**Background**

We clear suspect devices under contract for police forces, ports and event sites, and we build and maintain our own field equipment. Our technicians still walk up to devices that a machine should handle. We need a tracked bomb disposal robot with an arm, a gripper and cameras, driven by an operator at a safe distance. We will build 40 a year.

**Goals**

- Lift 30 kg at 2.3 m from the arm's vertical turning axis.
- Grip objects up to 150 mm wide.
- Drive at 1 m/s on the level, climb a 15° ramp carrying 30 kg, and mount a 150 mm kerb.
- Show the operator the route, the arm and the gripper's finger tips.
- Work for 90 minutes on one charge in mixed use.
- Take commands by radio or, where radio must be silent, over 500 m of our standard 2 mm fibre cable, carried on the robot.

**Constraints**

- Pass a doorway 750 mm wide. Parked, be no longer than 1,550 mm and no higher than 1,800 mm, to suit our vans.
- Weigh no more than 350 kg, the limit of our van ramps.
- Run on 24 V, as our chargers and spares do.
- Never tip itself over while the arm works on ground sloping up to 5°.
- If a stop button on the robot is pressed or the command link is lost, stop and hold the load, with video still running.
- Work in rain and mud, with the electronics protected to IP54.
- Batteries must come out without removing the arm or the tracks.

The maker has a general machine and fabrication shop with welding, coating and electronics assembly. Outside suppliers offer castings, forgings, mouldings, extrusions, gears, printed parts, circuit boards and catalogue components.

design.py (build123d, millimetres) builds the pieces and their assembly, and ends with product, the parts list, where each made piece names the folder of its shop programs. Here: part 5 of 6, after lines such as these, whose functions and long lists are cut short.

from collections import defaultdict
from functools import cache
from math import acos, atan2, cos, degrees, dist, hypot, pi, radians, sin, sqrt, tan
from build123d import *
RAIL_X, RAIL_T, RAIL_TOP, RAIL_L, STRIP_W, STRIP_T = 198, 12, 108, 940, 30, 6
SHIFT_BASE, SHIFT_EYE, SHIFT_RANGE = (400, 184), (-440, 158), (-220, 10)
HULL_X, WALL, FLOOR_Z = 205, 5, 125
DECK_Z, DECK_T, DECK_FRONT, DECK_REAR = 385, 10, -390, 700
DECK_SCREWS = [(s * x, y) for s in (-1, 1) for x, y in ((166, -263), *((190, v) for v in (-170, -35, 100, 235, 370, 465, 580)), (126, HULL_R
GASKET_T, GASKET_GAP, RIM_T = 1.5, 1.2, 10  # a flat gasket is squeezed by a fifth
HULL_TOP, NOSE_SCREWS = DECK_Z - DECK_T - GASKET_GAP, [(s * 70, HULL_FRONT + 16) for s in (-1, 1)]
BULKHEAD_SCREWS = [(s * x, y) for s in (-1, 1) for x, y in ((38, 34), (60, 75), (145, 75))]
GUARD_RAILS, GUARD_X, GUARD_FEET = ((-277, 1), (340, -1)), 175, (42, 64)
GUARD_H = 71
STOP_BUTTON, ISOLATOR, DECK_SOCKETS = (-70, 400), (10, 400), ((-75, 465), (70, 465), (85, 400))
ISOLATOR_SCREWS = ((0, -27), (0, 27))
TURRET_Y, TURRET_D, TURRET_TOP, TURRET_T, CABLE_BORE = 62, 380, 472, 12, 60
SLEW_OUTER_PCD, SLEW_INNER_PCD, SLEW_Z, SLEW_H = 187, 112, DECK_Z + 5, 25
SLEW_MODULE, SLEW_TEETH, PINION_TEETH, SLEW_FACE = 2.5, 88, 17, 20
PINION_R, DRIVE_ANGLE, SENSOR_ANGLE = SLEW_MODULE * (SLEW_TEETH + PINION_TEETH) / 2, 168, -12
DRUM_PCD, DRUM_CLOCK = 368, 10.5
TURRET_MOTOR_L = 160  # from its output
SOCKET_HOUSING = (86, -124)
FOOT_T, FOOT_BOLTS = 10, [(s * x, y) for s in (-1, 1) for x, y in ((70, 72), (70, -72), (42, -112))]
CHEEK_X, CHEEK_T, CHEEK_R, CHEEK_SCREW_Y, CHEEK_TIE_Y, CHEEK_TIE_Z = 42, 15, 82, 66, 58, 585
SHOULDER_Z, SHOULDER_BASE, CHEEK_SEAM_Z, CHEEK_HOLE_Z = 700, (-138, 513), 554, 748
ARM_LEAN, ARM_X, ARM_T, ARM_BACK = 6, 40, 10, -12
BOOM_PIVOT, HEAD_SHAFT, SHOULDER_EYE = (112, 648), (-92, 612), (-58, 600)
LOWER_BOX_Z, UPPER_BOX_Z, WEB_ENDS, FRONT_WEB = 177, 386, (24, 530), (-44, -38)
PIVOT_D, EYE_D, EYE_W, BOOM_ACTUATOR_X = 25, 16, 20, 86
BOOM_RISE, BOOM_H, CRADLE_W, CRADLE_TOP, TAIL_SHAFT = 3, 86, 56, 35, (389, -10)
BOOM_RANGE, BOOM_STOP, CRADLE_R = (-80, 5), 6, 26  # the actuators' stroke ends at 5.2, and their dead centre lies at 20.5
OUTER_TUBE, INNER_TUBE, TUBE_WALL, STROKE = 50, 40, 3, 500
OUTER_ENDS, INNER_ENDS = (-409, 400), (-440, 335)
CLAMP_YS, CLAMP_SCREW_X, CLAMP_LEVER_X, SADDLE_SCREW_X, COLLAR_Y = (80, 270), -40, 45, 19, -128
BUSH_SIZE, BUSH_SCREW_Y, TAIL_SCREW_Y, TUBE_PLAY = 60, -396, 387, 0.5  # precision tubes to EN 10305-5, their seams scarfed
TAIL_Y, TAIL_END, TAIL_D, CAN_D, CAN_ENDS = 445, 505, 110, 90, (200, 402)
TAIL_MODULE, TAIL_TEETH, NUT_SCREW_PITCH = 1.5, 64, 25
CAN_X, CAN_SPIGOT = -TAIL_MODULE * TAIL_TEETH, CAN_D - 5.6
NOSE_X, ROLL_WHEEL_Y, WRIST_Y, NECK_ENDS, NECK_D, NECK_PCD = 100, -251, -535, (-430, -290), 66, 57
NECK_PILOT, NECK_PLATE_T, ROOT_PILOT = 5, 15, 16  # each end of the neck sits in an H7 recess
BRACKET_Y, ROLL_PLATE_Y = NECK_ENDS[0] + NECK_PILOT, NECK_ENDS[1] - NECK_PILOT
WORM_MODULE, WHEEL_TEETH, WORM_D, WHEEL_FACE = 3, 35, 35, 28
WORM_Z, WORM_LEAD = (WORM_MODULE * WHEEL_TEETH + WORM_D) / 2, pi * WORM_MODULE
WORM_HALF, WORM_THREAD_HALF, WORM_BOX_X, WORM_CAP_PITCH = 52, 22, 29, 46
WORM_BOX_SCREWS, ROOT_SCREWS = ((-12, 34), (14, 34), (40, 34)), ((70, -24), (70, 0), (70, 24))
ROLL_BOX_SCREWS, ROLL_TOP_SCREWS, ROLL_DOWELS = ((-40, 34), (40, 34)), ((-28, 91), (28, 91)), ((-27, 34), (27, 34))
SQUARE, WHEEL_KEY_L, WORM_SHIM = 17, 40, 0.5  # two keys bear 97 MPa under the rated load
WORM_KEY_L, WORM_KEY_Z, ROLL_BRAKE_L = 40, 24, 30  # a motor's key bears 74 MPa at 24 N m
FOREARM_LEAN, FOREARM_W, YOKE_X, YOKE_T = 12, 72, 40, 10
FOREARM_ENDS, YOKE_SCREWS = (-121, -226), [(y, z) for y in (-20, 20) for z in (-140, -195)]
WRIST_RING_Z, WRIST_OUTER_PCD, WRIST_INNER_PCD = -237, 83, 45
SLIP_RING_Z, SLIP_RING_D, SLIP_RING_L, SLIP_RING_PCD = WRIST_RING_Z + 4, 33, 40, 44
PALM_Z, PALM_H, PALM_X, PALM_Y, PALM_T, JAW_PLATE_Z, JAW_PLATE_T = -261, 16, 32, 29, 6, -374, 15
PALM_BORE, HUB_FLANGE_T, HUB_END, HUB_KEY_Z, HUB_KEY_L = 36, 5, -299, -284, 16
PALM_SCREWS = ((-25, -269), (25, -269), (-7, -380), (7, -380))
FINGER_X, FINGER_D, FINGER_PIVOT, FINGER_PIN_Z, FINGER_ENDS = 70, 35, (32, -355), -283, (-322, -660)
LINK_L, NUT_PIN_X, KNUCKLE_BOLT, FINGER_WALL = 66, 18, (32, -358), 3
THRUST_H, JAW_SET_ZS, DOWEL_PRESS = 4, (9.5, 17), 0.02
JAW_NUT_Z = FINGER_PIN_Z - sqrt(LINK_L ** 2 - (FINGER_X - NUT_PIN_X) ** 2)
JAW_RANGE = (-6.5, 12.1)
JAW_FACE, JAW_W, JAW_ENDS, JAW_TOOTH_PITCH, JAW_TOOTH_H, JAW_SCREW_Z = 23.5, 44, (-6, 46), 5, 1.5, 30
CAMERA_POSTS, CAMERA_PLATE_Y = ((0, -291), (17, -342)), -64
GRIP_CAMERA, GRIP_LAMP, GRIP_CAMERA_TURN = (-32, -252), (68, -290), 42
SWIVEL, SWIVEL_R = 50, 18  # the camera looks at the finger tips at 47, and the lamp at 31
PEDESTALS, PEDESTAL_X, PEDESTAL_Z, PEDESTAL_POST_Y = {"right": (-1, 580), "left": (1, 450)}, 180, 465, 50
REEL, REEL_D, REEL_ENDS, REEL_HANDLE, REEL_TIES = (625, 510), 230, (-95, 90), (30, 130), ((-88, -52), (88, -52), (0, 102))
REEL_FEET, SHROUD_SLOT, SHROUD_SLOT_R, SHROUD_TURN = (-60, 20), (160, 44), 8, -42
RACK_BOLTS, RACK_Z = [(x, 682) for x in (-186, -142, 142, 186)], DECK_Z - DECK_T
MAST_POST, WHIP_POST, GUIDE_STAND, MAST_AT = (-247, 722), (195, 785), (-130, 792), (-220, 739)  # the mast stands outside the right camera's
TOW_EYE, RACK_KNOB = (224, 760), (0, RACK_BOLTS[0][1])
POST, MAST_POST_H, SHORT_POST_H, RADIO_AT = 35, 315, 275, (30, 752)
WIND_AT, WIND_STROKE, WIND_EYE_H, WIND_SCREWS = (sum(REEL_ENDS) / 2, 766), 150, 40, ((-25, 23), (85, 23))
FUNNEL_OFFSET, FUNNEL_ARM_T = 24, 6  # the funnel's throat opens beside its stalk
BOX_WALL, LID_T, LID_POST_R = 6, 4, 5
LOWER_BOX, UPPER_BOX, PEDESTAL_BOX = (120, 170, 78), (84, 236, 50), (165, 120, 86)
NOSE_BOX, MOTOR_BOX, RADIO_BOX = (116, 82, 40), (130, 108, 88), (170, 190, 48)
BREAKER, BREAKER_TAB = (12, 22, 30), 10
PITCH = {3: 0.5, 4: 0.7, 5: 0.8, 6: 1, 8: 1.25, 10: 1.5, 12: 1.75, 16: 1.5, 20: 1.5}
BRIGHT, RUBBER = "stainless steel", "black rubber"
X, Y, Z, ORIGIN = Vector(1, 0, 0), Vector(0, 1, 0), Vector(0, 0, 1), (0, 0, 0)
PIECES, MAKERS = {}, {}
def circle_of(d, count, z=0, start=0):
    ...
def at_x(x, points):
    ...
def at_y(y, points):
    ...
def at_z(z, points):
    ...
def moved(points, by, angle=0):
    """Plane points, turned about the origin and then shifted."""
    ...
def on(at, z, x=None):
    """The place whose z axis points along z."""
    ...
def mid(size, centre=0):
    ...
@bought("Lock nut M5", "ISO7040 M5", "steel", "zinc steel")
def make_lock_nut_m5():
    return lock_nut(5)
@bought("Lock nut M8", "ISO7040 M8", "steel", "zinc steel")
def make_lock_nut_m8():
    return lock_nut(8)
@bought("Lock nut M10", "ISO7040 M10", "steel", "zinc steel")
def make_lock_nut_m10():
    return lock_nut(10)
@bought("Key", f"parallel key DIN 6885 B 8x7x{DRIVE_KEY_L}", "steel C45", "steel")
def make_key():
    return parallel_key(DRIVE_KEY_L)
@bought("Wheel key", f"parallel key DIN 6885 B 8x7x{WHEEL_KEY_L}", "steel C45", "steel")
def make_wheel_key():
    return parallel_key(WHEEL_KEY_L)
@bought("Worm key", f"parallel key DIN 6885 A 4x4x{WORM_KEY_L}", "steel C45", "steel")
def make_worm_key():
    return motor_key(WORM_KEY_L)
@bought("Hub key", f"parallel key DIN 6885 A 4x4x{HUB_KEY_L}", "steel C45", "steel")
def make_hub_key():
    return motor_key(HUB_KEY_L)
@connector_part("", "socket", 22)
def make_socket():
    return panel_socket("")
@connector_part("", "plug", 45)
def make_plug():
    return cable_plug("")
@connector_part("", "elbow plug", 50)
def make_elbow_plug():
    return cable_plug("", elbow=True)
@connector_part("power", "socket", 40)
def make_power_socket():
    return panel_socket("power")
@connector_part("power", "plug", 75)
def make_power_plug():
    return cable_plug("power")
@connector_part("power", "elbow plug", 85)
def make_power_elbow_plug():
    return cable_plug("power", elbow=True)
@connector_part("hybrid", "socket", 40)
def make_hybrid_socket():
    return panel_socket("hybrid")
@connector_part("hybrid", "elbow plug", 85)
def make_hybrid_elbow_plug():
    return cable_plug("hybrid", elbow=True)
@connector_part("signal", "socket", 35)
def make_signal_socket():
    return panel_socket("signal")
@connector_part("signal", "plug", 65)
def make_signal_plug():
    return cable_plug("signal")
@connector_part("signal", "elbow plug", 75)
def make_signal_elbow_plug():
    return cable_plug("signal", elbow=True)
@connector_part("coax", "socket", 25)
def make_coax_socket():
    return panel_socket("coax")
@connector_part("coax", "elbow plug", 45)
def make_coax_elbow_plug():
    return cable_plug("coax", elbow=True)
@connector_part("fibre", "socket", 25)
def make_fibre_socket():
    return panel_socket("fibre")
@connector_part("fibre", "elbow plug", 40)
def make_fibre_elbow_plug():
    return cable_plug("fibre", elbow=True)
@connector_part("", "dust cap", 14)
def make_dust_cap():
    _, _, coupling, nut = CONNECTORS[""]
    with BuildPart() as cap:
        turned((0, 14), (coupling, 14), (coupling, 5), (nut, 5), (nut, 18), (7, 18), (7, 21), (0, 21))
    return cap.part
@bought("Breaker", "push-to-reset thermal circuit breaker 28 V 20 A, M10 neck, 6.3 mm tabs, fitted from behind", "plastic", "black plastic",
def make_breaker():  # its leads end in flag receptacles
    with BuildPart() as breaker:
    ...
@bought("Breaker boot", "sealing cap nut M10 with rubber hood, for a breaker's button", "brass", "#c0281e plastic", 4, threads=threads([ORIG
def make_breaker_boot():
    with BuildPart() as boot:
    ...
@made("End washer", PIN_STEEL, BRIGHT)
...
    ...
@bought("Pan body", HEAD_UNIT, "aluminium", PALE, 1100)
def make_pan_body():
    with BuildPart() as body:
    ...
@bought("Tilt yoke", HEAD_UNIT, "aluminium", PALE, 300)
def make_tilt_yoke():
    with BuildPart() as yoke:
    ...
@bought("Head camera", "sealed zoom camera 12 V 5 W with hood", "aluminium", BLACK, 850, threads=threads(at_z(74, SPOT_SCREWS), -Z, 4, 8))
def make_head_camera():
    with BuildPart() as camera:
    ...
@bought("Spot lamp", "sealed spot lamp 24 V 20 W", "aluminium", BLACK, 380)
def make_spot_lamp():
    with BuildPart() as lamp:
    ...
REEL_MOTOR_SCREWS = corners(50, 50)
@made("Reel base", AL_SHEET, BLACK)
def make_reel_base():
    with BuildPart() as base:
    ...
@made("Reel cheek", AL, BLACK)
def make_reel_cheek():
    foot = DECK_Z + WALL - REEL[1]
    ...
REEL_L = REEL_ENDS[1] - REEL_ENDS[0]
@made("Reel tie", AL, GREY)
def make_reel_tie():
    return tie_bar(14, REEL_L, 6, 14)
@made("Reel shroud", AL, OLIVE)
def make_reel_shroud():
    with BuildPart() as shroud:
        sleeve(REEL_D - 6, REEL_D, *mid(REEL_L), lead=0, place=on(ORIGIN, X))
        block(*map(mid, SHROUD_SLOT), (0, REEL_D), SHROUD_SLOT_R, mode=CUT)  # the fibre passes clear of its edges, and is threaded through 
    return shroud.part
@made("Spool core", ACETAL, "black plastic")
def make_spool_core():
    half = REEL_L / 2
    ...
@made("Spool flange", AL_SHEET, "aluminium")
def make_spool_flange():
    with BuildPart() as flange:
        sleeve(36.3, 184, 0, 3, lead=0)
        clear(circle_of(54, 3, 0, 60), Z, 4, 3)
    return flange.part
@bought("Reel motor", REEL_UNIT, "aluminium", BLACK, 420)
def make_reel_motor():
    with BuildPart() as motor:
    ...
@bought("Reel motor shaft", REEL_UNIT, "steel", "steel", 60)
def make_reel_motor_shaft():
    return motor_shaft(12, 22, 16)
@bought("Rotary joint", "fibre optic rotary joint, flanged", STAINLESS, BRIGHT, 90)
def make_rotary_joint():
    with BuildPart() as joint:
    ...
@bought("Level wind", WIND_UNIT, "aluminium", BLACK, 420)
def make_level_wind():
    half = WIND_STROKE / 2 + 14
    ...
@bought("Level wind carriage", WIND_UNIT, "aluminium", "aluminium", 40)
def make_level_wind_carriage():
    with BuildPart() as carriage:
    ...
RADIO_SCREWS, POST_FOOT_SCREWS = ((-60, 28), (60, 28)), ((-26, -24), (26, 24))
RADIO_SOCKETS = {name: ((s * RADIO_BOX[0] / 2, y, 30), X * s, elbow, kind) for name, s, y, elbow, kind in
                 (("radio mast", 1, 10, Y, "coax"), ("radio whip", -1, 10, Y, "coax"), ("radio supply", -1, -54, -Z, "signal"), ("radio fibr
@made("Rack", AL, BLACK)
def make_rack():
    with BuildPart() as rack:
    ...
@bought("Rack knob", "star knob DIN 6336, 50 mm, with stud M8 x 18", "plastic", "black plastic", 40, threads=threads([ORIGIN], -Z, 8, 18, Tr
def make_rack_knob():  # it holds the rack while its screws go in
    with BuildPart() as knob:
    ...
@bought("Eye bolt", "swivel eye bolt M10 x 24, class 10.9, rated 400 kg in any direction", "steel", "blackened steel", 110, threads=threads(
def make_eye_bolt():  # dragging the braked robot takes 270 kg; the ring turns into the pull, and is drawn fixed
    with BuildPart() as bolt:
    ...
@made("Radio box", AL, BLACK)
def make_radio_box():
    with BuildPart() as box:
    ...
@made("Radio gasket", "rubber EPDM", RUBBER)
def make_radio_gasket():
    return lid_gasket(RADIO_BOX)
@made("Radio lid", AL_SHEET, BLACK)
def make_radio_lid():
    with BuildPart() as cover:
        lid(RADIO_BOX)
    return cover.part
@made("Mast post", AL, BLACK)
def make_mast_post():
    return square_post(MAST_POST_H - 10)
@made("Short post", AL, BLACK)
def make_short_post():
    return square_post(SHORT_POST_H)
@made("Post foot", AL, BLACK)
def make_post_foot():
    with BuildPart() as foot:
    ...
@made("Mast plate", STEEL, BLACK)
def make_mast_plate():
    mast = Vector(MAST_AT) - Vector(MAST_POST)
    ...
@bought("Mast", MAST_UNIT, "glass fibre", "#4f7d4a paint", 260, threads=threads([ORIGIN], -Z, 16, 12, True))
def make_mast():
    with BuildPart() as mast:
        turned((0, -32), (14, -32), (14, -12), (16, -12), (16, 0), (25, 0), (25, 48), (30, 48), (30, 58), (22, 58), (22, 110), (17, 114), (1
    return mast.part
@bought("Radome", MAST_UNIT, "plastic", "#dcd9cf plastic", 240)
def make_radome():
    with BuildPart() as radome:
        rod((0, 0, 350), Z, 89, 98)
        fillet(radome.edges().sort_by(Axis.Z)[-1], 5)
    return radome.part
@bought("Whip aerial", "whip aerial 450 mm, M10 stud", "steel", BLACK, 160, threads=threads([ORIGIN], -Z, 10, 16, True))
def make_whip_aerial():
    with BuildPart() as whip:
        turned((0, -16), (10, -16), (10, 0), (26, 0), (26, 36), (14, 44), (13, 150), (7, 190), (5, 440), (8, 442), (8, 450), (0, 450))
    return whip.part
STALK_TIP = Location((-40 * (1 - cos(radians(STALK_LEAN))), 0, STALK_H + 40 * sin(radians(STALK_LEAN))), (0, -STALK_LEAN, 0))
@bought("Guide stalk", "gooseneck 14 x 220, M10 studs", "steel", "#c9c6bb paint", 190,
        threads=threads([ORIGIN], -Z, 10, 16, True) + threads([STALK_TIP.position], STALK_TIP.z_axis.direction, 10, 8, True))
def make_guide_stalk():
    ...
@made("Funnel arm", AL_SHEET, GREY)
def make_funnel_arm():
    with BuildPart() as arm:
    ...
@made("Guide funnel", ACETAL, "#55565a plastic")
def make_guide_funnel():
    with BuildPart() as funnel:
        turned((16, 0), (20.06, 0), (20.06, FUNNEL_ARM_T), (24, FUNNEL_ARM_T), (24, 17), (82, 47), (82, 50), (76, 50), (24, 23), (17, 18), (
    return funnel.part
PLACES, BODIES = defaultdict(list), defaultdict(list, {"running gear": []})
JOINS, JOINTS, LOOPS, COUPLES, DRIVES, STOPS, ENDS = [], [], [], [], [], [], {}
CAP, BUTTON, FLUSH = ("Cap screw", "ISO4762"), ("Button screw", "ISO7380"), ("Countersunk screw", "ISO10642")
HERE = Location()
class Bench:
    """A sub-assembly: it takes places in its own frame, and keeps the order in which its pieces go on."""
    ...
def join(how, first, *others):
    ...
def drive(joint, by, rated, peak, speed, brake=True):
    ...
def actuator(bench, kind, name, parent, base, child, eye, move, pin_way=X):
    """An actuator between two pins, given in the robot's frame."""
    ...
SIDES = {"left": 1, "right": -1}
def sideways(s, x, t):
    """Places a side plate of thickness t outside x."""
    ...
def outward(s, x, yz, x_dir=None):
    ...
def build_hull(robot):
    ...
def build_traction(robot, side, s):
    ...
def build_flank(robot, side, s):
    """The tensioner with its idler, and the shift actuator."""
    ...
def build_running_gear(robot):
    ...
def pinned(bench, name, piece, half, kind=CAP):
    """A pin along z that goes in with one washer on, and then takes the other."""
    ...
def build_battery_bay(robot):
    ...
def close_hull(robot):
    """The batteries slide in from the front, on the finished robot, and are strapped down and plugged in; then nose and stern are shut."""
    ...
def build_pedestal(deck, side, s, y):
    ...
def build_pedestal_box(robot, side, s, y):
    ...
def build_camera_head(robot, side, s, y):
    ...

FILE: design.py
def build_deck(robot):
    deck = robot.aside("deck", Pos(0, 0, DECK_Z))
    deck.put("Deck")
    for y, way in GUARD_RAILS:
        deck.many("Guard stay", [Location((s * (GUARD_X + 5), y, 0), (0, 0, 90 - 90 * way)) for s in (1, -1)])
        deck.put("Guard rail", Pos(0, y, GUARD_H))
        for s in (1, -1):
            deck.screws(CAP, 8, 25, [(s * (GUARD_X + 10), y, GUARD_H)], X * s)
    deck.screws(FLUSH, 5, 20, at_z(-DECK_T, GUARD_SCREWS), -Z)
    deck.put("Stop button", Pos(STOP_BUTTON))
    switch = deck.at(Pos(*ISOLATOR, -DECK_T))
    switch.put("Isolator", move=Z * -60)
    switch.screws(FLUSH, 5, 20, at_z(DECK_T, ISOLATOR_SCREWS), Z)
    deck.end("stop button", (*STOP_BUTTON, -34), Vector(0.6, 0, -0.8))
    switch.end("isolator in", (0, 12, -50), -Z)
    switch.end("isolator out", (0, -17, -44), -Y)
    for name, at in zip(("right deck", "radio deck", "left deck"), DECK_SOCKETS):
        deck.connector(name, (*at, 0), Z, kind="signal")
    for side, at in PEDESTALS.items():
        build_pedestal(deck, side, *at)
    robot.put("Deck gasket", Pos(0, 0, HULL_TOP))
    robot.mount(deck, Z * 150)
    for screw in at_z(DECK_Z, DECK_SCREWS):
        robot.screws(FLUSH, 8, 20, [screw], Z)
    robot.screws(FLUSH, 6, 16, at_z(DECK_Z, BULKHEAD_SCREWS), Z)
    for side, at in PEDESTALS.items():
        build_pedestal_box(robot, side, *at)
        build_camera_head(robot, side, *at)


def build_reel(robot):
    reel = robot.aside("fibre reel", Pos(sum(REEL_ENDS) / 2, *REEL))
    half, ties = REEL_L / 2, (*REEL_TIES, REEL_HANDLE)
    reel.put("Reel cheek", Pos(half + 5, 0, 0))
    seat = reel.at(on((half + 10, 0, 0), -X))
    motor = seat.unit("Reel motor", "Reel motor shaft", "reel", Z * -60)
    seat.screws(CAP, 4, 12, at_z(-5, REEL_MOTOR_SCREWS), -Z)
    seat.end("reel motor", (0, 0, -52), -Z)
    spool = reel.aside("spool", on(ORIGIN, X), "reel")
    spool.put("Spool core")
    for s in (1, -1):
        end = spool.at(on((0, 0, s * (half - 12)), Z * s))
        end.put("Spool flange")
        end.screws(CAP, 4, 12, circle_of(54, 3, 3, 60), Z)
    reel.mount(spool, X * -60)
    reel.at(body="reel").set_screw((half - 5, 5, 0), Y, 5, 12)
    reel.many("Reel tie", [Pos(0, *p) for p in ties], X * -220)
    reel.screws(BUTTON, 6, 20, at_x(half + 10, ties), X)
    reel.put("Reel shroud", Rot(SHROUD_TURN, 0, 0), X * -220)
    reel.put("Reel cheek", Pos(-half - 5, 0, 0), X * -60)
    reel.screws(BUTTON, 6, 20, at_x(-half - 10, ties), -X)
    seat = reel.at(on((-half - 10, 0, 0), X))
    seat.put("Rotary joint", move=Z * -40)
    seat.screws(CAP, 4, 12, at_z(-5, REEL_MOTOR_SCREWS), -Z)
    seat.end("rotary joint", (11, 0, -14), X)
    reel.at(Rot(22, 0, 0)).end("spool", (0, 0, 36), Y)
    base = reel.at(Pos(-sum(REEL_ENDS) / 2, 0, DECK_Z - REEL[1]))
    base.put("Reel base", move=Z * -50)
    base.screws(FLUSH, 5, 16, at_z(0, REEL_SCREWS), -Z)
    robot.mount(reel, Y * 250)
    robot.screws(CAP, 6, 12, at_z(DECK_Z + WALL, moved(REEL_BOLTS, (0, REEL[0]))), Z)
    reel.joint("reel", "hinge", "hull", ORIGIN, X)
    drive("reel", motor, 1, 2, 2250, False)  # 1.37 m/s on the bare core; held at a set current, it slips and keeps the fibre at 5 to 10 N


def build_rack(robot):
    rack = robot.aside("rear rack", Pos(0, 0, RACK_Z))
    rack.put("Rack")
    box = rack.aside("radio box", on((*RADIO_AT, RADIO_BOX[1] / 2), Y, -X))
    box.put("Radio box")
    box.put("Radio", Pos(0, 0, BOX_WALL))
    box.screws(CAP, 4, 10, [(s * 67, 0, BOX_WALL + 5) for s in (-1, 1)], Z)
    for name, (at, way, elbow, kind) in RADIO_SOCKETS.items():
        box.connector(name, at, way, elbow, kind)
        box.end(name + " port", Vector(at) - way * 25, way)
    box.shut("Radio", RADIO_BOX)
    rack.mount(box, Z * 100)
    rack.screws(CAP, 5, 16, at_z(-DECK_T, moved(RADIO_SCREWS, RADIO_AT)), -Z)
    wind = rack.at(Pos(*WIND_AT, RADIO_BOX[1]))
    slide = wind.unit("Level wind", "Level wind carriage", "level wind")
    wind.screws(CAP, 5, 10, at_z(4, WIND_SCREWS), Z)
    wind.end("level wind", (WIND_STROKE / 2 + 72, 0, 15), X)
    wind.joint("level wind", "slide", "hull", (0, 0, 15), X, mid(WIND_STROKE))
    STOPS.extend({"joint": "level wind", "at": at, "between": slide} for at in mid(WIND_STROKE))
    drive("level wind", slide, 50, 50, 25, False)
    rack.put("Eye bolt", on((*TOW_EYE, -DECK_T), -Z), Z * -30)
    rack.nuts(10, at_z(0, [TOW_EYE]), Z)
    rack.put("Post foot", Pos(MAST_POST))
    rack.screws(CAP, 5, 20, at_z(-DECK_T, moved(POST_FOOT_SCREWS, MAST_POST)), -Z)
    rack.put("Mast post", Pos(MAST_POST))
    rack.many("Short post", [Pos(WHIP_POST), Pos(GUIDE_STAND)], Y * 100)
    rack.screws(CAP, 10, 30, at_z(-DECK_T, (MAST_POST, WHIP_POST, GUIDE_STAND)), -Z)
    rack.put("Mast plate", Pos(*MAST_POST, MAST_POST_H - 10))
    rack.screws(CAP, 10, 30, at_z(MAST_POST_H, [MAST_POST]), Z)
    mast = rack.at(Pos(*MAST_AT, MAST_POST_H))
    mast.unit("Mast", "Radome", "hull")
    mast.end("mast", (0, 0, -32), -Z)
    rack.put("Whip aerial", Pos(*WHIP_POST, SHORT_POST_H))
    rack.end("whip", (WHIP_POST[0] - 13, WHIP_POST[1], SHORT_POST_H + 20), -X)
    stalk = rack.at(Pos(*GUIDE_STAND, SHORT_POST_H))
    stalk.put("Guide stalk")
    tip = stalk.at(STALK_TIP * Rot(0, 0, 180))
    join("press", tip.put("Funnel arm", move=Z * 12), tip.put("Guide funnel", Pos(0, FUNNEL_OFFSET, 0), Z * 20))
    tip.end("funnel", (0, FUNNEL_OFFSET - 6, 10), -Z)
    robot.mount(rack, Y * 200)
    robot.put("Rack knob", on((*RACK_KNOB, RACK_Z - DECK_T), -Z), Z * -60)
    robot.screws(CAP, 8, 20, at_z(RACK_Z - DECK_T, RACK_BOLTS), -Z)


def build_turret(robot):
    fixed = robot.at(Pos(0, TURRET_Y, 0))
    fixed.put("Slewing seat", Pos(0, 0, DECK_Z))
    fixed.at(Pos(0, 0, SLEW_Z)).unit("Slewing outer ring", "Slewing inner ring", "turret")
    gear = fixed.put("Slewing gear", Pos(0, 0, SLEW_Z + SLEW_H))
    fixed.screws(CAP, 8, 60, circle_of(SLEW_OUTER_PCD, 12, SLEW_Z + SLEW_H + SLEW_FACE), Z)
    hub = fixed.put("Turret hub", Pos(0, 0, SLEW_Z + SLEW_H), body="turret")
    fixed.joint("turret", "hinge", "hull", (0, 0, SLEW_Z), Z, (-180, 180))

    top = fixed.aside("turret top", Pos(0, 0, TURRET_TOP), "turret")
    top.put("Turret plate")
    for piece, at, angle, m, length, screws in (("Turret motor", DRIVE_AT, DRIVE_ANGLE, 6, 70, at_z(60, DRIVE_BOLTS)), ("Turret encoder", SENSOR_AT, SENSOR_ANGLE, 4, 12, at_z(4, SENSOR_SCREWS))):
        name, seat = piece.lower() + " pinion", top.at(Pos(at))
        mesh = Rot(0, 0, angle * (1 + SLEW_TEETH / PINION_TEETH) + 180 + 180 / PINION_TEETH)
        unit = seat.unit(piece, piece + " shaft", name, place=mesh)
        seat.screws(CAP, m, length, screws, Z)
        end = seat.at(Pos(0, 0, SLEW_Z + SLEW_H - TURRET_TOP) * mesh, name)
        COUPLES.append({"follows": name, "drive": "turret", "ratio": SLEW_TEETH / PINION_TEETH, "between": [end.put("Slewing pinion", move=Z * -50), gear]})
        end.end_washer(ORIGIN, -Z)
        end.joint(name, "hinge", "turret", ORIGIN, Z)
        if piece == "Turret motor":
            drive("turret", unit, 285, 420, 11.6)  # the gearing can run back, and the spring brake holds it: 107 N m on a slope of 8 degrees
    top.end("turret motor", (DRIVE_AT[0], DRIVE_AT[1] - TURRET_MOTOR_L, 31), -Y)
    top.end("turret encoder", (SENSOR_AT[0], SENSOR_AT[1] + 27, 20), Y)
    join("press", top.put("Encoder cover", Pos(SENSOR_AT)), top.put("Lead grommet", on((SENSOR_AT[0], SENSOR_AT[1] + 53, 20), Y), Y * 30))
    top.screws(CAP, 5, 50, at_z(42, moved(SENSOR_COVER_SCREWS, SENSOR_AT)), Z)
    top.put("Turret drum", Pos(0, 0, -TURRET_T), Z * -100)
    top.screws(CAP, 5, 20, circle_of(DRUM_PCD, 8, start=DRUM_CLOCK), Z)
    robot.mount(top, Z * 200)
    plate = fixed.at(Pos(0, 0, TURRET_TOP), "turret")
    plate.screws(CAP, 8, 70, circle_of(SLEW_INNER_PCD, 12), Z)
    join("press", hub, plate.put("Trunk grommet"))
    return plate


ARM_FRAME = Location((0, TURRET_Y, SHOULDER_Z), (ARM_LEAN, 0, 0))
BOOM_FRAME = Location((ARM_FRAME * Pos(0, *BOOM_PIVOT)).position, (-BOOM_RISE, 0, 0))
NOSE_FRAME = BOOM_FRAME * Pos(NOSE_X, 0, BOOM_H)
FOREARM_FRAME = NOSE_FRAME * Location((0, WRIST_Y, 0), (FOREARM_LEAN + BOOM_RISE, 0, 0))


def build_lower_arm(robot, plate):
    weld = Bench("arm weldment", "shoulder", ARM_FRAME)  # TIG fillet welds
    web = weld.put("Arm web")
    sides = [weld.put("Arm side", sideways(s, ARM_X - ARM_T, ARM_T), X * s * 60) for s in (1, -1)]
    front = weld.put("Arm front web", move=Y * -120)
    stop = weld.put("Boom stop", Location((0, *BOOM_PIVOT), (BOOM_STOP - ARM_LEAN - BOOM_RISE, 0, 0)))
    end = weld.put("Arm end web", move=Z * -100)
    for member in (web, front, stop, end):
        join("weld", member, *sides)
    join("weld", end, web, front)
    arm = Bench("lower arm", "shoulder", ARM_FRAME)
    arm.mount(weld)
    for s, side in zip((1, -1), sides):
        join("press", side, arm.put("Pivot bush", outward(s, ARM_X, (0, 0)), X * s * 40))
    stand = Bench(arm.name, "turret", Pos(0, TURRET_Y, SHOULDER_Z), arm.steps)
    stand.put("Shoulder pin", on(ORIGIN, X), X * 130)
    ties = [(s * CHEEK_TIE_Y, CHEEK_TIE_Z - SHOULDER_Z) for s in (1, -1)]
    for turn in (0, 180):
        half = stand.at(Rot(0, 0, turn))
        half.put("Shoulder cheek", Pos(CHEEK_X, 0, 0), X * 60)
        if not turn:
            stand.many("Cheek tie", [Pos(0, *p) for p in ties], X * -120)
        half.screws(CAP, 12, 35, at_x(CHEEK_X + CHEEK_T, ties), X)
    foot = stand.at(Pos(0, 0, TURRET_TOP - SHOULDER_Z))
    foot.put("Shoulder foot", move=Z * -60)
    foot.screws(FLUSH, 8, 30, CHEEK_SCREWS, -Z)
    foot.put("Shoulder clevis", Pos(0, SHOULDER_BASE[0], SHOULDER_BASE[1] - TURRET_TOP))
    foot.screws(FLUSH, 8, 20, CLEVIS_SCREWS, -Z)
    robot.mount(arm, Z * 200)
    for bolt in at_z(FOOT_T, FOOT_BOLTS):
        plate.screws(CAP, 10, 25, [bolt], Z)

    arm = robot.at(ARM_FRAME, "shoulder")
    arm.joint("shoulder", "hinge", "turret", ORIGIN, X, (-14, 80))
    base = (0, TURRET_Y + SHOULDER_BASE[0], SHOULDER_BASE[1])
    # On the lever of 134, as drawn. The lever runs from 97 to 232, and the full load asks 5.9 of the actuator's 10 kN at most
    drive("shoulder", actuator(robot, "Shoulder", "shoulder actuator", "turret", base, "shoulder", arm.point((0, *SHOULDER_EYE)), Y * -180), 1340, 1340, 6)
    clevis = robot.at(Pos(base), "turret")
    clevis.put("Load pin", move=X * 70)
    clevis.screws(CAP, 5, 12, at_x(33, [LOAD_PIN_SCREW]), X)
    clevis.end("load pin", (43, 0, 22), Z)
    pinned(arm.at(on((0, *SHOULDER_EYE), X)), "eye pin", "Eye pin", ARM_X, BUTTON)
    plate.put("Socket housing", Pos(SOCKET_HOUSING))
    plate.screws(CAP, 5, 60, at_z(52, moved(HOUSING_SCREWS, SOCKET_HOUSING)), Z)
    arm.put("Cross shaft", on((0, *HEAD_SHAFT), X), X * 160)
    arm.set_screw((ARM_X - ARM_T / 2, HEAD_SHAFT[0] - PIVOT_D / 2, HEAD_SHAFT[1]), -Y)
    arm.set_screw((ARM_T / 2 - ARM_X, HEAD_SHAFT[0] - PIVOT_D / 2, HEAD_SHAFT[1]), -Y)

    build_arm_box(arm, "Lower", LOWER_BOX, LOWER_BOX_Z, LOWER_BOX_FIXINGS, LOWER_BOX_BOARDS, LOWER_BOX_SOCKETS, {"accessory": (ACCESSORY_SOCKET, "")})
    build_arm_box(arm, "Upper", UPPER_BOX, UPPER_BOX_Z, UPPER_BOX_FIXINGS, UPPER_BOX_BOARDS, {}, UPPER_LID_SOCKETS)


def build_arm_box(arm, name, size, z, fixings, boards, in_walls, in_lid):
    """The lid takes its breakers and sockets on the bench, and their tails are wired to the open box before it is shut."""
    box = arm.at(on((0, ARM_BACK, z), Y, -X))
    box.put(f"{name} arm box")
    box.screws(FLUSH, 5, 16, at_z(BOX_WALL, fixings), Z)
    for i, (x, y, turn) in enumerate(boards, 1):
        box.board(f"{name.lower()} {i}", x, y, BOX_WALL, turn)
    for outlet, (at, way, kind) in in_walls.items():
        box.connector(outlet + " outlet", at, way, None if outlet == "arm trunk" else Z, kind)
    top = Pos(0, 0, size[2] + GASKET_GAP + LID_T)
    cover = box.aside(f"{name.lower()} arm lid set", top)
    cover.put(f"{name} arm lid", Pos(0, 0, -LID_T))
    for i, at in enumerate(BREAKERS[name], 1):
        seat = cover.at(Pos(at))
        seat.put("Breaker", move=Z * -30)
        seat.put("Breaker boot", move=Z * 20)
        for tab, y in (("line", -6), ("load", 6)):
            seat.end(f"{name.lower()} {i} breaker {tab}", (0, y, -LID_T - BREAKER[2] - BREAKER_TAB / 2), -X if at[0] > 0 else X)
    outlets = [(outlet + " outlet", (*at, 0), Z, Y if at[1] > 0 else None, kind) for outlet, (at, kind) in in_lid.items()]
    for outlet in outlets:
        cover.socket(*outlet)
    box.shut(f"{name} arm", size, cover)
    for outlet in outlets:
        box.at(top).plug(*outlet, capped=outlet[0] == "accessory outlet")


def keyed_unit(seat, piece, rotor, clock=HERE, wall=0):
    """A motor or brake takes its key on the bench, and slides into the worm."""
    bench = seat.aside(piece.lower() + " with key")
    pair = bench.unit(piece, piece + " shaft", rotor, place=clock)
    bench.at(clock, rotor).key("Worm key", wall + WORM_KEY_Z, 1)
    seat.mount(bench, Z * -150)
    return pair


def worm_unit(bench, name):
    """A worm between its bearings in its housing."""
    rotor = name + " worm"
    housing = bench.put("Worm housing")
    first = bench.bearing("7204", (0, WORM_SHOULDERS[0], WORM_Z), -Y, rotor)
    worm = bench.put("Worm", on((0, 0, WORM_Z), Y, -Z), Y * 130, rotor)
    second = bench.bearing("7204", (0, WORM_SHOULDERS[1], WORM_Z), Y, rotor)
    join("press", housing, first[0], second[0])
    join("press", worm, first[1], second[1])
    cap = bench.at(on((0, -WORM_HALF, WORM_Z), -Y))
    cap.put("Worm shim", Pos(0, 0, -WORM_SHIM), Z * 40)
    if name == "boom roll":
        seat = bench.at(on((0, -WORM_HALF, WORM_Z), Y, -Z))
        keyed_unit(seat, "Roll brake", rotor)
        seat.screws(CAP, 4, 40, at_z(-ROLL_BRAKE_L, WORM_CAP_SCREWS), -Z)
        seat.end("roll brake", (0, 19, -ROLL_BRAKE_L - 12), Y)
    else:
        cap.put("Worm cap", move=Z * 40)
        cap.screws(CAP, 4, 16, at_z(6, WORM_CAP_SCREWS), Z)
    bench.joint(rotor, "hinge", bench.body, (0, 0, WORM_Z), Y)
    return worm

def build_boom(robot):
    cradle = Bench("cradle", "boom", BOOM_FRAME)
    bar = cradle.put("Cradle")
    join("press", bar, *(cradle.put("Pivot bush", outward(s, CRADLE_W / 2, (0, 0)), X * s * 40) for s in (1, -1)))
    cradle.put("Cross shaft", on((0, *TAIL_SHAFT), X), X * 150)
    cradle.set_screw((0, TAIL_SHAFT[0], TAIL_SHAFT[1] - PIVOT_D / 2), -Z)
    saddles = cradle.many("Clamp saddle", [Pos(0, y, BOOM_H) for y in CLAMP_YS])
    cradle.screws(CAP, 8, 55, [(s * SADDLE_SCREW_X, y, -6) for s in (1, -1) for y in CLAMP_YS], -Z)
    robot.mount(cradle, Z * 150)
    pinned(robot.at(BOOM_FRAME * on(ORIGIN, X), "shoulder"), "boom pin", "Boom pin", ARM_X)
    cradle.joint("boom", "hinge", "shoulder", ORIGIN, X, BOOM_RANGE)
    for side, s in SIDES.items():
        head, tail = robot.at(ARM_FRAME * Pos(0, *HEAD_SHAFT), "shoulder"), robot.at(BOOM_FRAME * Pos(0, *TAIL_SHAFT), "boom")
        pair = actuator(robot, "Boom", f"{side} boom actuator", "shoulder", head.point(X * s * BOOM_ACTUATOR_X), "boom", tail.point(X * s * BOOM_ACTUATOR_X), X * s * 100, X * -s)
        for shaft in (head, tail):
            shaft.end_washer(X * s * CROSS_SHAFT_END, X * s, CAP)
    # The controller slows the actuators by their potentiometers as the lever shortens, and ramps each stop over 0.5 s: 23 N m on top of the load.
    drive("boom", pair, 870, 870, 5.5)  # both actuators, though one is named; the torque is that on their shortest lever, 36

    boom = Bench("telescopic boom", "boom", BOOM_FRAME * Pos(0, 0, BOOM_H))
    square = boom.at(Rot(0, 45, 0))
    outer = square.put("Outer tube")
    boom.put("Boom collar", Pos(0, COLLAR_Y, 0), Y * -340)
    boom.put("Clamping lever", on(FLATS[3] * 65 + Y * COLLAR_Y, FLATS[3], Y), FLATS[3] * 60)
    bush = square.put("Nose bush", Pos(0, OUTER_ENDS[0], 0), Y * -60)
    for way in (X, Z, -X, -Z):
        square.screws(BUTTON, 3, 8, [way * BUSH_SIZE / 2 + Y * BUSH_SCREW_Y], way)
    weld = square.aside("inner tube weldment", body="telescope")  # TIG fillet welds
    inner = weld.put("Inner tube")
    bracket = weld.put("Nose bracket", Rot(0, -45, 0) * Pos(NOSE_X, BRACKET_Y, 0), Y * -60)
    end = weld.put("Tube end", Pos(0, INNER_ENDS[1], 0), Y * 60)
    join("weld", inner, bracket, end)
    boom.mount(weld, Y * -820)
    slider = square.at(Pos(0, INNER_ENDS[1] + 8, 0), "telescope")
    slider.put("Tube guide", move=Y * 100)
    nut, screw = boom.step([slider.place("Ball nut", Pos(0, 15, 0)), boom.place("Ball screw", body="ball screw")], Y * 660)
    slider.screws(CAP, 4, 30, at_y(23, NUT_SCREWS), Y)
    tip = boom.at(on(SCREW_TIP, -Y), "ball screw")  # reached down the inner tube with a long key
    stop = tip.put("End washer", move=Z * 300)
    tip.screws(BUTTON, 8, 16, [(0, 0, 3)], Z, Z * 280)
    join("press", inner, square.put("Tube plug", Pos(0, INNER_ENDS[0], 0), Y * -40, "telescope"))  # its ribs are drawn squeezed
    square.put("Tail nut", Pos(0, TAIL_SCREW_Y, 0), Y * 110)
    housing = square.put("Tail block", move=Y * 130)
    for way in (X, Z):
        square.screws(BUTTON, 5, 16, [way * 33 + Y * TAIL_SCREW_Y], way)
    rings = boom.bearing("3201", (0, TAIL_SEAT_Y, 0), Y, "ball screw")
    join("press", housing, rings[0])
    join("press", screw, rings[1])
    boom.put("Tail plate", Pos(0, TAIL_Y, 0), Y * 60)
    boom.screws(FLUSH, 5, 20, at_y(TAIL_Y + 10, TAIL_BLOCK_SCREWS), Y)
    can = boom.aside("telescope motor set", on((CAN_X, CAN_ENDS[1], 0), Y))
    mesh, length = Rot(0, 0, 180 + 180 / TAIL_TEETH), CAN_ENDS[1] - CAN_ENDS[0]
    can.put("Motor mount")
    motor = can.at(Pos(0, 0, -12)).unit("Telescope motor", "Telescope motor shaft", "telescope motor", Z * -120, mesh)
    can.screws(CAP, 5, 40, at_z(MOUNT_ENDS[1] - CAN_ENDS[1], TAIL_MOTOR_SCREWS), Z)
    can.end("telescope motor leads", (0, 0, -172), -Z)
    can.put("Motor can", move=Z * -200)
    can.put("Can end", Pos(0, 0, -length), Z * -40)
    for way in CAN_SCREW_WAYS:
        can.screws(BUTTON, 4, 10, [way * CAN_D / 2 - Z * z for z in (6, length - 6)], way)
    can.connector("telescope motor", (0, 0, -length), -Z, Vector(-0.8, 0.6, 0))
    boom.many("Pillar", [on(p, Y) for p in at_y(MOUNT_ENDS[1], moved(CAN_PILLARS, (CAN_X, 0)))], Y * -15)
    boom.mount(can, Y * -60, X * -120)
    boom.screws(FLUSH, 5, 45, at_y(TAIL_Y + 10, moved(CAN_PILLARS, (CAN_X, 0))), Y)
    gears = []
    for name, x, turn in (("ball screw", 0, HERE), ("telescope motor", CAN_X, mesh)):
        seat = boom.at(on((x, TAIL_GEAR_Y, 0), Y) * turn, name)
        gears.append(seat.put("Tail gear", move=Z * 60))
        seat.set_screw((5, 0, 12), X)
        seat.joint(name, "hinge", "boom", ORIGIN, Z)
    boom.at(body="ball screw").end_washer((0, TAIL_GEAR_Y + 16, 0), Y, m=6, washer="Tail washer")
    boom.put("Tail cover", Pos(0, TAIL_Y, 0), Y * 80)
    for s in (1, -1):
        boom.screws(CAP, 4, 10, [(x, TAIL_Y + 5, s * TAIL_D / 2) for x in TAIL_COVER_XS], Z * s)
    boom.joint("telescope", "slide", "boom", ORIGIN, -Y, (-2, STROKE))
    STOPS.extend([{"joint": "telescope", "at": -2, "between": [bracket, bush]}, {"joint": "telescope", "at": STROKE, "between": [end, stop]}])
    COUPLES.extend([{"follows": "ball screw", "drive": "telescope", "ratio": 360 / 5, "between": [screw, nut], "unit": True},
                    {"follows": "telescope motor", "drive": "ball screw", "ratio": -1, "between": gears[::-1]}])
    drive("telescope", motor, 2500, 3100, 36)  # gears and ball screw at 87%; at full reach the rated load asks 2100 N, for a friction of 0.3
    robot.mount(boom, cradle.way(Z) * 150)
    for y, saddle in zip(CLAMP_YS, saddles):
        clamp = robot.at(boom.frame * Pos(0, y, 0), "boom")
        join("clamp", outer, saddle, clamp.put("Clamp cap"))
        clamp.screws(CAP, 6, 30, [(CLAMP_SCREW_X, 0, 19)], Z)
        clamp.put("Clamping lever", Location((CLAMP_LEVER_X, 0, 27), (0, 0, 135)))


def build_nose(robot):
    nose = robot.at(NOSE_FRAME, "telescope")
    bench = nose.aside("roll neck")
    neck = bench.put("Roll neck", on((0, NECK_ENDS[0], 0), Y))
    rings = [bench.bearing("6005", (0, NECK_ENDS[0] + 12, 0), -Y, "boom roll")]
    bench.put("Roll spacer", on(ORIGIN, Y), Y * 140, "boom roll")
    rings.append(bench.bearing("NU1005", (0, NECK_ENDS[1] - 12, 0), Y, "boom roll"))  # it carries the worm wheel, and the 6005 locates the shaft
    gear = Location((0, ROLL_WHEEL_Y, 0), (0, 0, -90))
    unit = nose.aside("roll worm set", gear)
    worm = worm_unit(unit, "boom roll")
    box = unit.at(gear.inverse() * on((WORM_HALF, ROLL_WHEEL_Y - ROLL_MOTOR_AT[0], WORM_Z - ROLL_MOTOR_AT[1]), X))
    box.put("Roll motor box")
    box.screws(FLUSH, 4, 16, at_z(BOX_WALL, moved(WORM_CAP_SCREWS, ROLL_MOTOR_AT)), Z)
    motor = keyed_unit(box.at(on((*ROLL_MOTOR_AT, BOX_WALL), -Z)), "Roll motor", "boom roll worm", Rot(0, 0, 90), BOX_WALL)
    box.screws(CAP, 4, 10, at_z(BOX_WALL + 5, ROLL_MOTOR_HOLES), Z)
    box.end("roll motor leads", (ROLL_MOTOR_AT[0] + 34, ROLL_MOTOR_AT[1], 40), X)
    box.connector("roll motor", *MOTOR_BOX_SOCKET, -Y)
    box.shut("Roll motor", MOTOR_BOX)
    plate, front, rear = bench.put("Roll plate", Pos(0, ROLL_PLATE_Y, 0), Y * 40), BRACKET_Y - NECK_PLATE_T, ROLL_PLATE_Y + NECK_PLATE_T
    join("press", plate, *bench.many("Neck dowel", [on(p, -Y) for p in at_y(rear, NECK_DOWELS)], Y * 30))
    bench.screws(FLUSH, 5, 25, at_y(rear, NECK_SCREWS), Y)
    nose.mount(bench, Y * (NECK_PILOT + 2), X * 150)
    join("press", "Nose bracket-1", *nose.many("Neck dowel", [on(p, Y) for p in at_y(front, NECK_DOWELS)], Y * -30))
    nose.screws(FLUSH, 5, 25, at_y(front, NECK_SCREWS), -Y)
    spindle = nose.at(on(ORIGIN, Y, -X), "boom roll")
    shaft = spindle.put("Roll shaft", move=Z * -250)
    join("press", neck, rings[0][0], rings[1][0])
    join("press", shaft, rings[0][1])
    spindle.put("Seal sleeve", Pos(0, 0, NECK_ENDS[1]), Z * 62)
    spindle.put("Wheel spacer", Pos(0, 0, NECK_ENDS[1] + 12), Z * 50)
    for s in (1, -1):
        spindle.key("Wheel key", ROLL_WHEEL_Y, s)
    wheel = spindle.put("Worm wheel", Pos(0, 0, ROLL_WHEEL_Y), Z * 44)
    spindle.end_washer((0, 0, ROLL_WHEEL_Y + 21), Z)
    nose.mount(unit, Z * 150)
    join("press", plate, *nose.many("Housing dowel", [on(p, Y) for p in at_y(NECK_ENDS[1], ROLL_DOWELS)], Y * -35))
    nose.screws(FLUSH, 6, 25, at_y(ROLL_PLATE_Y, ROLL_BOX_SCREWS + ROLL_TOP_SCREWS), -Y)
    nose.put("Roll cover", Pos(0, ROLL_WHEEL_Y, 0), Z * -120)
    nose.screws(FLUSH, 6, 16, at_y(ROLL_WHEEL_Y + WORM_BOX_X + 6, ROLL_BOX_SCREWS), Y)
    box = nose.at(on(NOSE_BOX_AT, X))
    box.put("Nose box")
    box.screws(FLUSH, 5, 16, at_z(BOX_WALL, NOSE_BOX_FIXINGS), Z)
    box.board("nose", 0, 0, BOX_WALL)
    for name, seat in NOSE_BOX_SOCKETS.items():
        box.connector(name, *seat)
    box.shut("Nose", NOSE_BOX)
    nose.joint("boom roll", "hinge", "telescope", (0, NECK_ENDS[0], 0), Y, (-35, 145))  # half a turn, off centre: to the right the wrist motor meets the boom
    COUPLES.append({"follows": "boom roll worm", "drive": "boom roll", "ratio": -WHEEL_TEETH, "between": [worm, wheel]})
    drive("boom roll", motor, 265, 330, 5.1)  # 35:1 at 32%, for a friction of 0.17; the rated load asks 220

    wrist = nose.at(Pos(0, WRIST_Y, 0), "boom roll")
    join("press", shaft, *wrist.many("Housing dowel", [on(p, Y) for p in at_y(ROOT_ENDS[1] - 11, FLANGE_DOWELS)], Y * -30))
    wrist.put("Wrist root", move=Y * -60)
    wrist.screws(FLUSH, 8, 35, at_y(ROOT_ENDS[0], FLANGE_SCREWS), -Y)
    fork = wrist.aside("wrist fork")
    axle = fork.at(on(ORIGIN, X), "forearm")
    axle.put("Wrist shaft")
    for s in (1, -1):
        axle.key("Wheel key", 0, s)
    wheel = axle.put("Worm wheel")
    for side, s in SIDES.items():
        axle.put("Wheel spacer", on((0, 0, s * 21), Z * s), Z * s * 60)
        cheek = fork.aside(f"{side} wrist cheek")
        join("press", cheek.put(f"{side.title()} wrist cheek", Pos(s * WORM_BOX_X, 0, 0)), cheek.put("Pivot bush", on((s * WORM_BOX_X, 0, 0), X * -s), X * -s * 40))
        fork.mount(cheek, X * s * 60)
    wrist.mount(fork, Y * -100)
    unit = wrist.aside("wrist worm set")
    worm = worm_unit(unit, "forearm")
    seat = unit.at(on((0, WORM_HALF, WORM_Z), -Y))
    motor = keyed_unit(seat, "Wrist motor", "forearm worm", Rot(0, 0, -90))
    for x, y, _ in WORM_CAP_SCREWS:
        seat.screws(CAP, 4, 16, [(x, y, -6)], -Z, Vector(x, y))
    seat.end("wrist motor", (0, 27, -50), Y)
    tools = unit.at(Pos(WORM_BOX_X, 0, 0))
    tools.put("Tool terminal box", move=X * 60)
    tools.screws(BUTTON, 6, 12, at_x(TOOL_STRAP_T, ROLL_TOP_SCREWS), X)
    tools.end("tool terminals", (TOOL_BOX_T - 7, TOOL_BOX_YS[1], sum(TOOL_BOX_ZS) / 2), Y)
    wrist.mount(unit, Z * 150)
    for s in (1, -1):
        wrist.screws(FLUSH, 6, 20, at_x(s * (WORM_BOX_X + 10), WORM_BOX_SCREWS + ROOT_SCREWS), X * s)
    wrist.joint("forearm", "hinge", "boom roll", ORIGIN, X, (-172, 8))
    COUPLES.append({"follows": "forearm worm", "drive": "forearm", "ratio": WHEEL_TEETH, "between": [worm, wheel]})
    drive("forearm", motor, 265, 330, 6.3)  # 35:1 at 32%, for a friction of 0.17; the rated load asks 220


def build_forearm(robot):
    arm = Bench("forearm and gripper", "forearm", FOREARM_FRAME)
    arm.put("Forearm flange", Pos(0, 0, WRIST_RING_Z))
    motor = arm.at(on((0, 0, FOREARM_ENDS[1]), -Z)).unit("Gripper roll motor", "Gripper roll motor shaft", "gripper roll", Z * -60)
    arm.screws(FLUSH, 4, 16, at_z(SLIP_RING_Z, GRIP_MOTOR_SCREWS), -Z)
    arm.put("Forearm", move=Z * 120)
    arm.screws(FLUSH, 6, 20, at_z(WRIST_RING_Z + 1, FOREARM_SCREWS), -Z)
    arm.connector("forearm", FOREARM_SOCKET, -Y, X, "signal")
    arm.put("Forearm lid", Pos(0, 0, FOREARM_ENDS[0]))
    arm.screws(FLUSH, 4, 10, at_z(FOREARM_ENDS[0] + LID_T, FOREARM_SCREWS), Z)
    ring = arm.at(Pos(0, 0, SLIP_RING_Z))
    ring.unit("Slip ring stator", "Slip ring rotor", "gripper roll", Z * -80)
    ring.screws(BUTTON, 3, 8, circle_of(SLIP_RING_PCD, 2, -1.5), -Z)
    ring.at(body="gripper roll").set_screw((0, 6, ROTOR_SCREW[2]), Y, 3, 4)
    arm.at(Location((0, 0, WRIST_RING_Z - 15), (0, 0, 22.5))).unit("Wrist outer ring", "Wrist inner ring", "gripper roll", Z * -80)
    arm.screws(BUTTON, 4, 25, at_z(WRIST_RING_Z - 15, WRIST_OUTER_SCREWS), -Z)
    arm.end("gripper roll motor", (0, -18, FOREARM_SOCKET[2]), -Y)
    ring.end("slip ring", (0, -13, 2), Vector(0, -0.96, 0.28))
    arm.joint("gripper roll", "hinge", "forearm", (0, 0, WRIST_RING_Z), Z)
    drive("gripper roll", motor, 30, 45, 60)

    palm = arm.at(body="gripper roll")
    for side, s in SIDES.items():
        palm.end(f"slip ring {side}", (s * 10, 0, SLIP_RING_Z + ROTOR_SCREW[2]), X * s)
        palm.key("Hub key", HUB_KEY_Z, s)
    palm.put("Wrist collar", Pos(0, 0, PALM_Z), Z * -60)
    holder = palm.put("Palm block", Pos(0, 0, PALM_Z), Z * -50)
    join("press", holder, *(palm.put("Lead grommet", on((s * PALM_X, 0, SLIP_RING_Z + ROTOR_SCREW[2]), X * s), X * s * 30) for s in (1, -1)))
    hub = palm.aside("gripper hub set")
    join("press", hub.put("Gripper hub", Pos(0, 0, PALM_Z - PALM_H)), hub.put("Jaw bush", Pos(0, 0, HUB_END), Z * -20))
    palm.mount(hub, Z * -50)
    palm.screws(CAP, 4, 40, at_z(PALM_Z - PALM_H - HUB_FLANGE_T, WRIST_INNER_SCREWS), -Z)
    jaw = palm.aside("jaw drive", Pos(0, 0, JAW_PLATE_Z))
    jaw.put("Jaw motor plate")
    motor = jaw.at(Pos(0, 0, -JAW_PLATE_T)).unit("Jaw motor", "Jaw motor shaft", "jaw screw", Z * -60)
    jaw.screws(CAP, 4, 40, at_z(-JAW_PLATE_T - 32, JAW_MOTOR_SCREWS), -Z)
    jaw.end("jaw motor", (0, -88, -JAW_PLATE_T - 16), -Y)
    jaw.unit("Thrust cage", "Thrust washer", "jaw screw")
    screw = jaw.put("Jaw screw", body="jaw screw")
    for z in JAW_SET_ZS:
        jaw.at(body="jaw screw").set_screw((3, 0, z), X)
    nut = jaw.put("Jaw nut", Pos(0, 0, JAW_NUT_Z - JAW_PLATE_Z), body="jaws")
    slant = degrees(atan2(FINGER_PIN_Z - JAW_NUT_Z, FINGER_X - NUT_PIN_X))
    for side, s in SIDES.items():
        half = jaw.at(Location((0, 0, JAW_NUT_Z - JAW_PLATE_Z), (0, 0, 90 - 90 * s)), "jaws")
        half.put("Jaw link", Location((NUT_PIN_X, 0, 0), (0, -slant, 0)), X * 40, f"{side} link")
        join("press", nut, half.put("Nut pin", on((NUT_PIN_X, -12, 0), Y), Y * 50))
        half.joint(f"{side} link", "hinge", "jaws", (NUT_PIN_X, 0, 0), Y)
    palm.mount(jaw, Z * -60)
    pads, plates = [], []
    for side, s in SIDES.items():
        half = palm.at(Rot(0, 0, 90 - 90 * s))
        plates.append(half.put("Palm plate", Pos(0, PALM_Y, 0), Y * 80))
        half.screws(BUTTON, 5, 16, at_y(PALM_Y + PALM_T, PALM_SCREWS), Y)
    for side, s in SIDES.items():
        half, name = palm.at(Rot(0, 0, 90 - 90 * s)), f"{side} finger"
        finger = half.aside(name, Pos(FINGER_X, 0, 0), name)
        tube = finger.put("Finger", Pos(0, 0, FINGER_ENDS[0]))
        head = finger.put("Finger head", Pos(0, 0, FINGER_ENDS[0]))
        pads.append(finger.put("Finger pad", Pos(0, 0, FINGER_ENDS[1]), Z * -70))
        join("glue", tube, head, pads[-1])
        finger.screws(FLUSH, 5, 12, [(JAW_FACE, 0, FINGER_ENDS[1] + JAW_SCREW_Z)], X)  # it clocks the jaw, and holds it if the bond fails
        join("clamp", tube, finger.put("Knuckle", Pos(0, 0, KNUCKLE_BOLT[1]), X * -50), finger.put("Knuckle cap", Pos(0, 0, KNUCKLE_BOLT[1]), X * 50))
        finger.screws(CAP, 10, 35, [(22, v * KNUCKLE_BOLT[0], KNUCKLE_BOLT[1]) for v in (1, -1)], X)
        half.mount(finger, X * 100)
        join("press", half.put("Knuckle pin", on((FINGER_PIVOT[0], -35, FINGER_PIVOT[1]), Y), Y * 100), *plates)
        join("press", head, half.put("Finger pin", on((FINGER_X, -16, FINGER_PIN_Z), Y), Y * 70, name))
        half.joint(name, "hinge", "gripper roll", (FINGER_PIVOT[0], 0, FINGER_PIVOT[1]), Y)
        LOOPS.append({"between": [f"{side} link", name], "at": half.point((FINGER_X, 0, FINGER_PIN_Z)), "axis": half.way(Y)})
    palm.joint("jaws", "slide", "gripper roll", (0, 0, JAW_NUT_Z), Z, JAW_RANGE)
    palm.joint("jaw screw", "hinge", "gripper roll", (0, 0, JAW_NUT_Z), Z, sorted(int(-360 * z / PITCH[12]) for z in JAW_RANGE))
    STOPS.extend([{"joint": "jaws", "at": JAW_RANGE[0], "between": [nut, screw]}, {"joint": "jaws", "at": JAW_RANGE[1], "between": pads}])
    COUPLES.append({"follows": "jaws", "drive": "jaw screw", "ratio": -PITCH[12] / 360, "between": [nut, screw]})
    # 6.5 kN in the screw grips with 380 N wide open and 580 N as drawn; closer, the driver board holds the grip to 600 N by its shunt and the encoder.
    drive("jaw screw", motor, 7, 7, 162)  # the self-locking screw is its brake

    eyes = palm.aside("gripper camera set", Pos(0, CAMERA_PLATE_Y, 0))
    plate = eyes.put("Camera plate")
    for piece, at in (("Gripper camera", GRIP_CAMERA), ("Gripper lamp", GRIP_LAMP)):
        seat = eyes.at(on((at[0], -WALL, at[1]), -Y) * Rot(0, 0, -GRIP_CAMERA_TURN), piece.lower())
        pivot, slot = at_z(-WALL, CAMERA_SCREWS)
        seat.put(piece)
        seat.screws(BUTTON, 5, 12, [pivot], -Z)
        clamp = [seat.put("Thumb screw", on(slot, -Z), Z * -20), plate]
        seat.joint(seat.body, "hinge", "gripper roll", ORIGIN, Z, (0, SWIVEL), holds_by=clamp)
        STOPS.extend({"joint": seat.body, "at": end, "between": clamp} for end in (0, SWIVEL))
        seat.end(piece.lower(), (0, 68, 26), Y)
    palm.many("Camera post", [on(p, Y) for p in at_y(CAMERA_PLATE_Y, CAMERA_POSTS)], Y * -80)
    palm.mount(eyes, Y * -80)
    palm.screws(FLUSH, 6, 40, at_y(CAMERA_PLATE_Y - WALL, CAMERA_POSTS), -Y)

    yoke = robot.at(FOREARM_FRAME, "forearm")
    for s in (1, -1):
        yoke.put("Yoke plate", sideways(s, YOKE_X, YOKE_T), X * s * 20)
        yoke.end_washer(X * s * (YOKE_X + YOKE_T), X * s)
    yoke.mount(arm, Z * -150)
    for s in (1, -1):
        yoke.screws(CAP, 6, 20, at_x(s * (YOKE_X + YOKE_T), YOKE_SCREWS), X * s)


def build_robot():
    robot = Bench("robot", "hull")
    build_hull(robot)
    for side, s in SIDES.items():
        pair = build_flank(robot, side, s)
    for side, s in SIDES.items():
        build_traction(robot, side, s)
    robot.joint("shift", "slide", "running gear", (RAIL_X, 0, RAIL_TOP), Y, SHIFT_RANGE, moves="hull")
    drive("shift", pair, 10000, 10000, 20)  # both actuators, though one is named
    build_battery_bay(robot)
    build_running_gear(robot)
    build_deck(robot)
    build_reel(robot)
    build_rack(robot)
    build_lower_arm(robot, build_turret(robot))
    build_boom(robot)
    build_nose(robot)
    build_forearm(robot)
    close_hull(robot)
    return robot.steps

def copies(piece):
    shape = MAKERS[piece]()
    return [place * shape for place in PLACES[piece]]


# Cables
CABLES = []


def course(start, via, end):
    """The points of a lead between two ends; a point on the way is (x, y, z), and a body's name holds for those that follow it."""
    (body, first, out), (last_body, last, back) = ENDS[start], ENDS[end]
    stations = [(body, first)]
    for item in via:
        if isinstance(item, str):
            body = item
        else:
            stations.append((body, Vector(item)))
    stations.append((last_body, last))
    points = [p for _, p in stations]
    ways = [out, *(((b - a).normalized() + (c - b).normalized()).normalized() for a, b, c in zip(points, points[1:], points[2:])), -back]
    return [[body, p, way] for (body, p), way in zip(stations, ways)]


def lead(d, start, end, *via, finish=RUBBER):
    CABLES.append({"d": d, "finish": finish, "through": course(start, via, end)})


def loom(socket, board, *ports, via=()):
    """The leads from a socket's pins to a board in the same box."""
    for port in ports:
        lead(3, socket + " pins", f"{board} board {port}", *via)


def between_breakers(box):
    """The way up an arm box between its two breakers."""
    z, y = (LOWER_BOX_Z if box == "lower" else UPPER_BOX_Z), BREAKERS[box.title()][0][1]
    return [(ARM_FRAME * Pos(0, ARM_BACK + 40, z + y + s * BREAKER[1] / 2)).position for s in (-1, 1)]


def coil(d, turns, bodies, *spine):
    """The turns of a coiled lead about a curve; its first half goes with one body and the rest with the other."""
    curve, count, side, via = Edge.make_spline([Vector(p) for p in spine]), 4 * turns, X, []
    for i in range(count + 1):
        along = curve % (i / count)
        side = (side - along * side.dot(along)).normalized()
        via += [bodies[2 * i > count], curve @ (i / count) + side.rotate(Axis(ORIGIN, along), 90 * i) * d / 2]
    return via


def on_forearm(*points):
    return [(FOREARM_FRAME * Pos(p)).position for p in points]
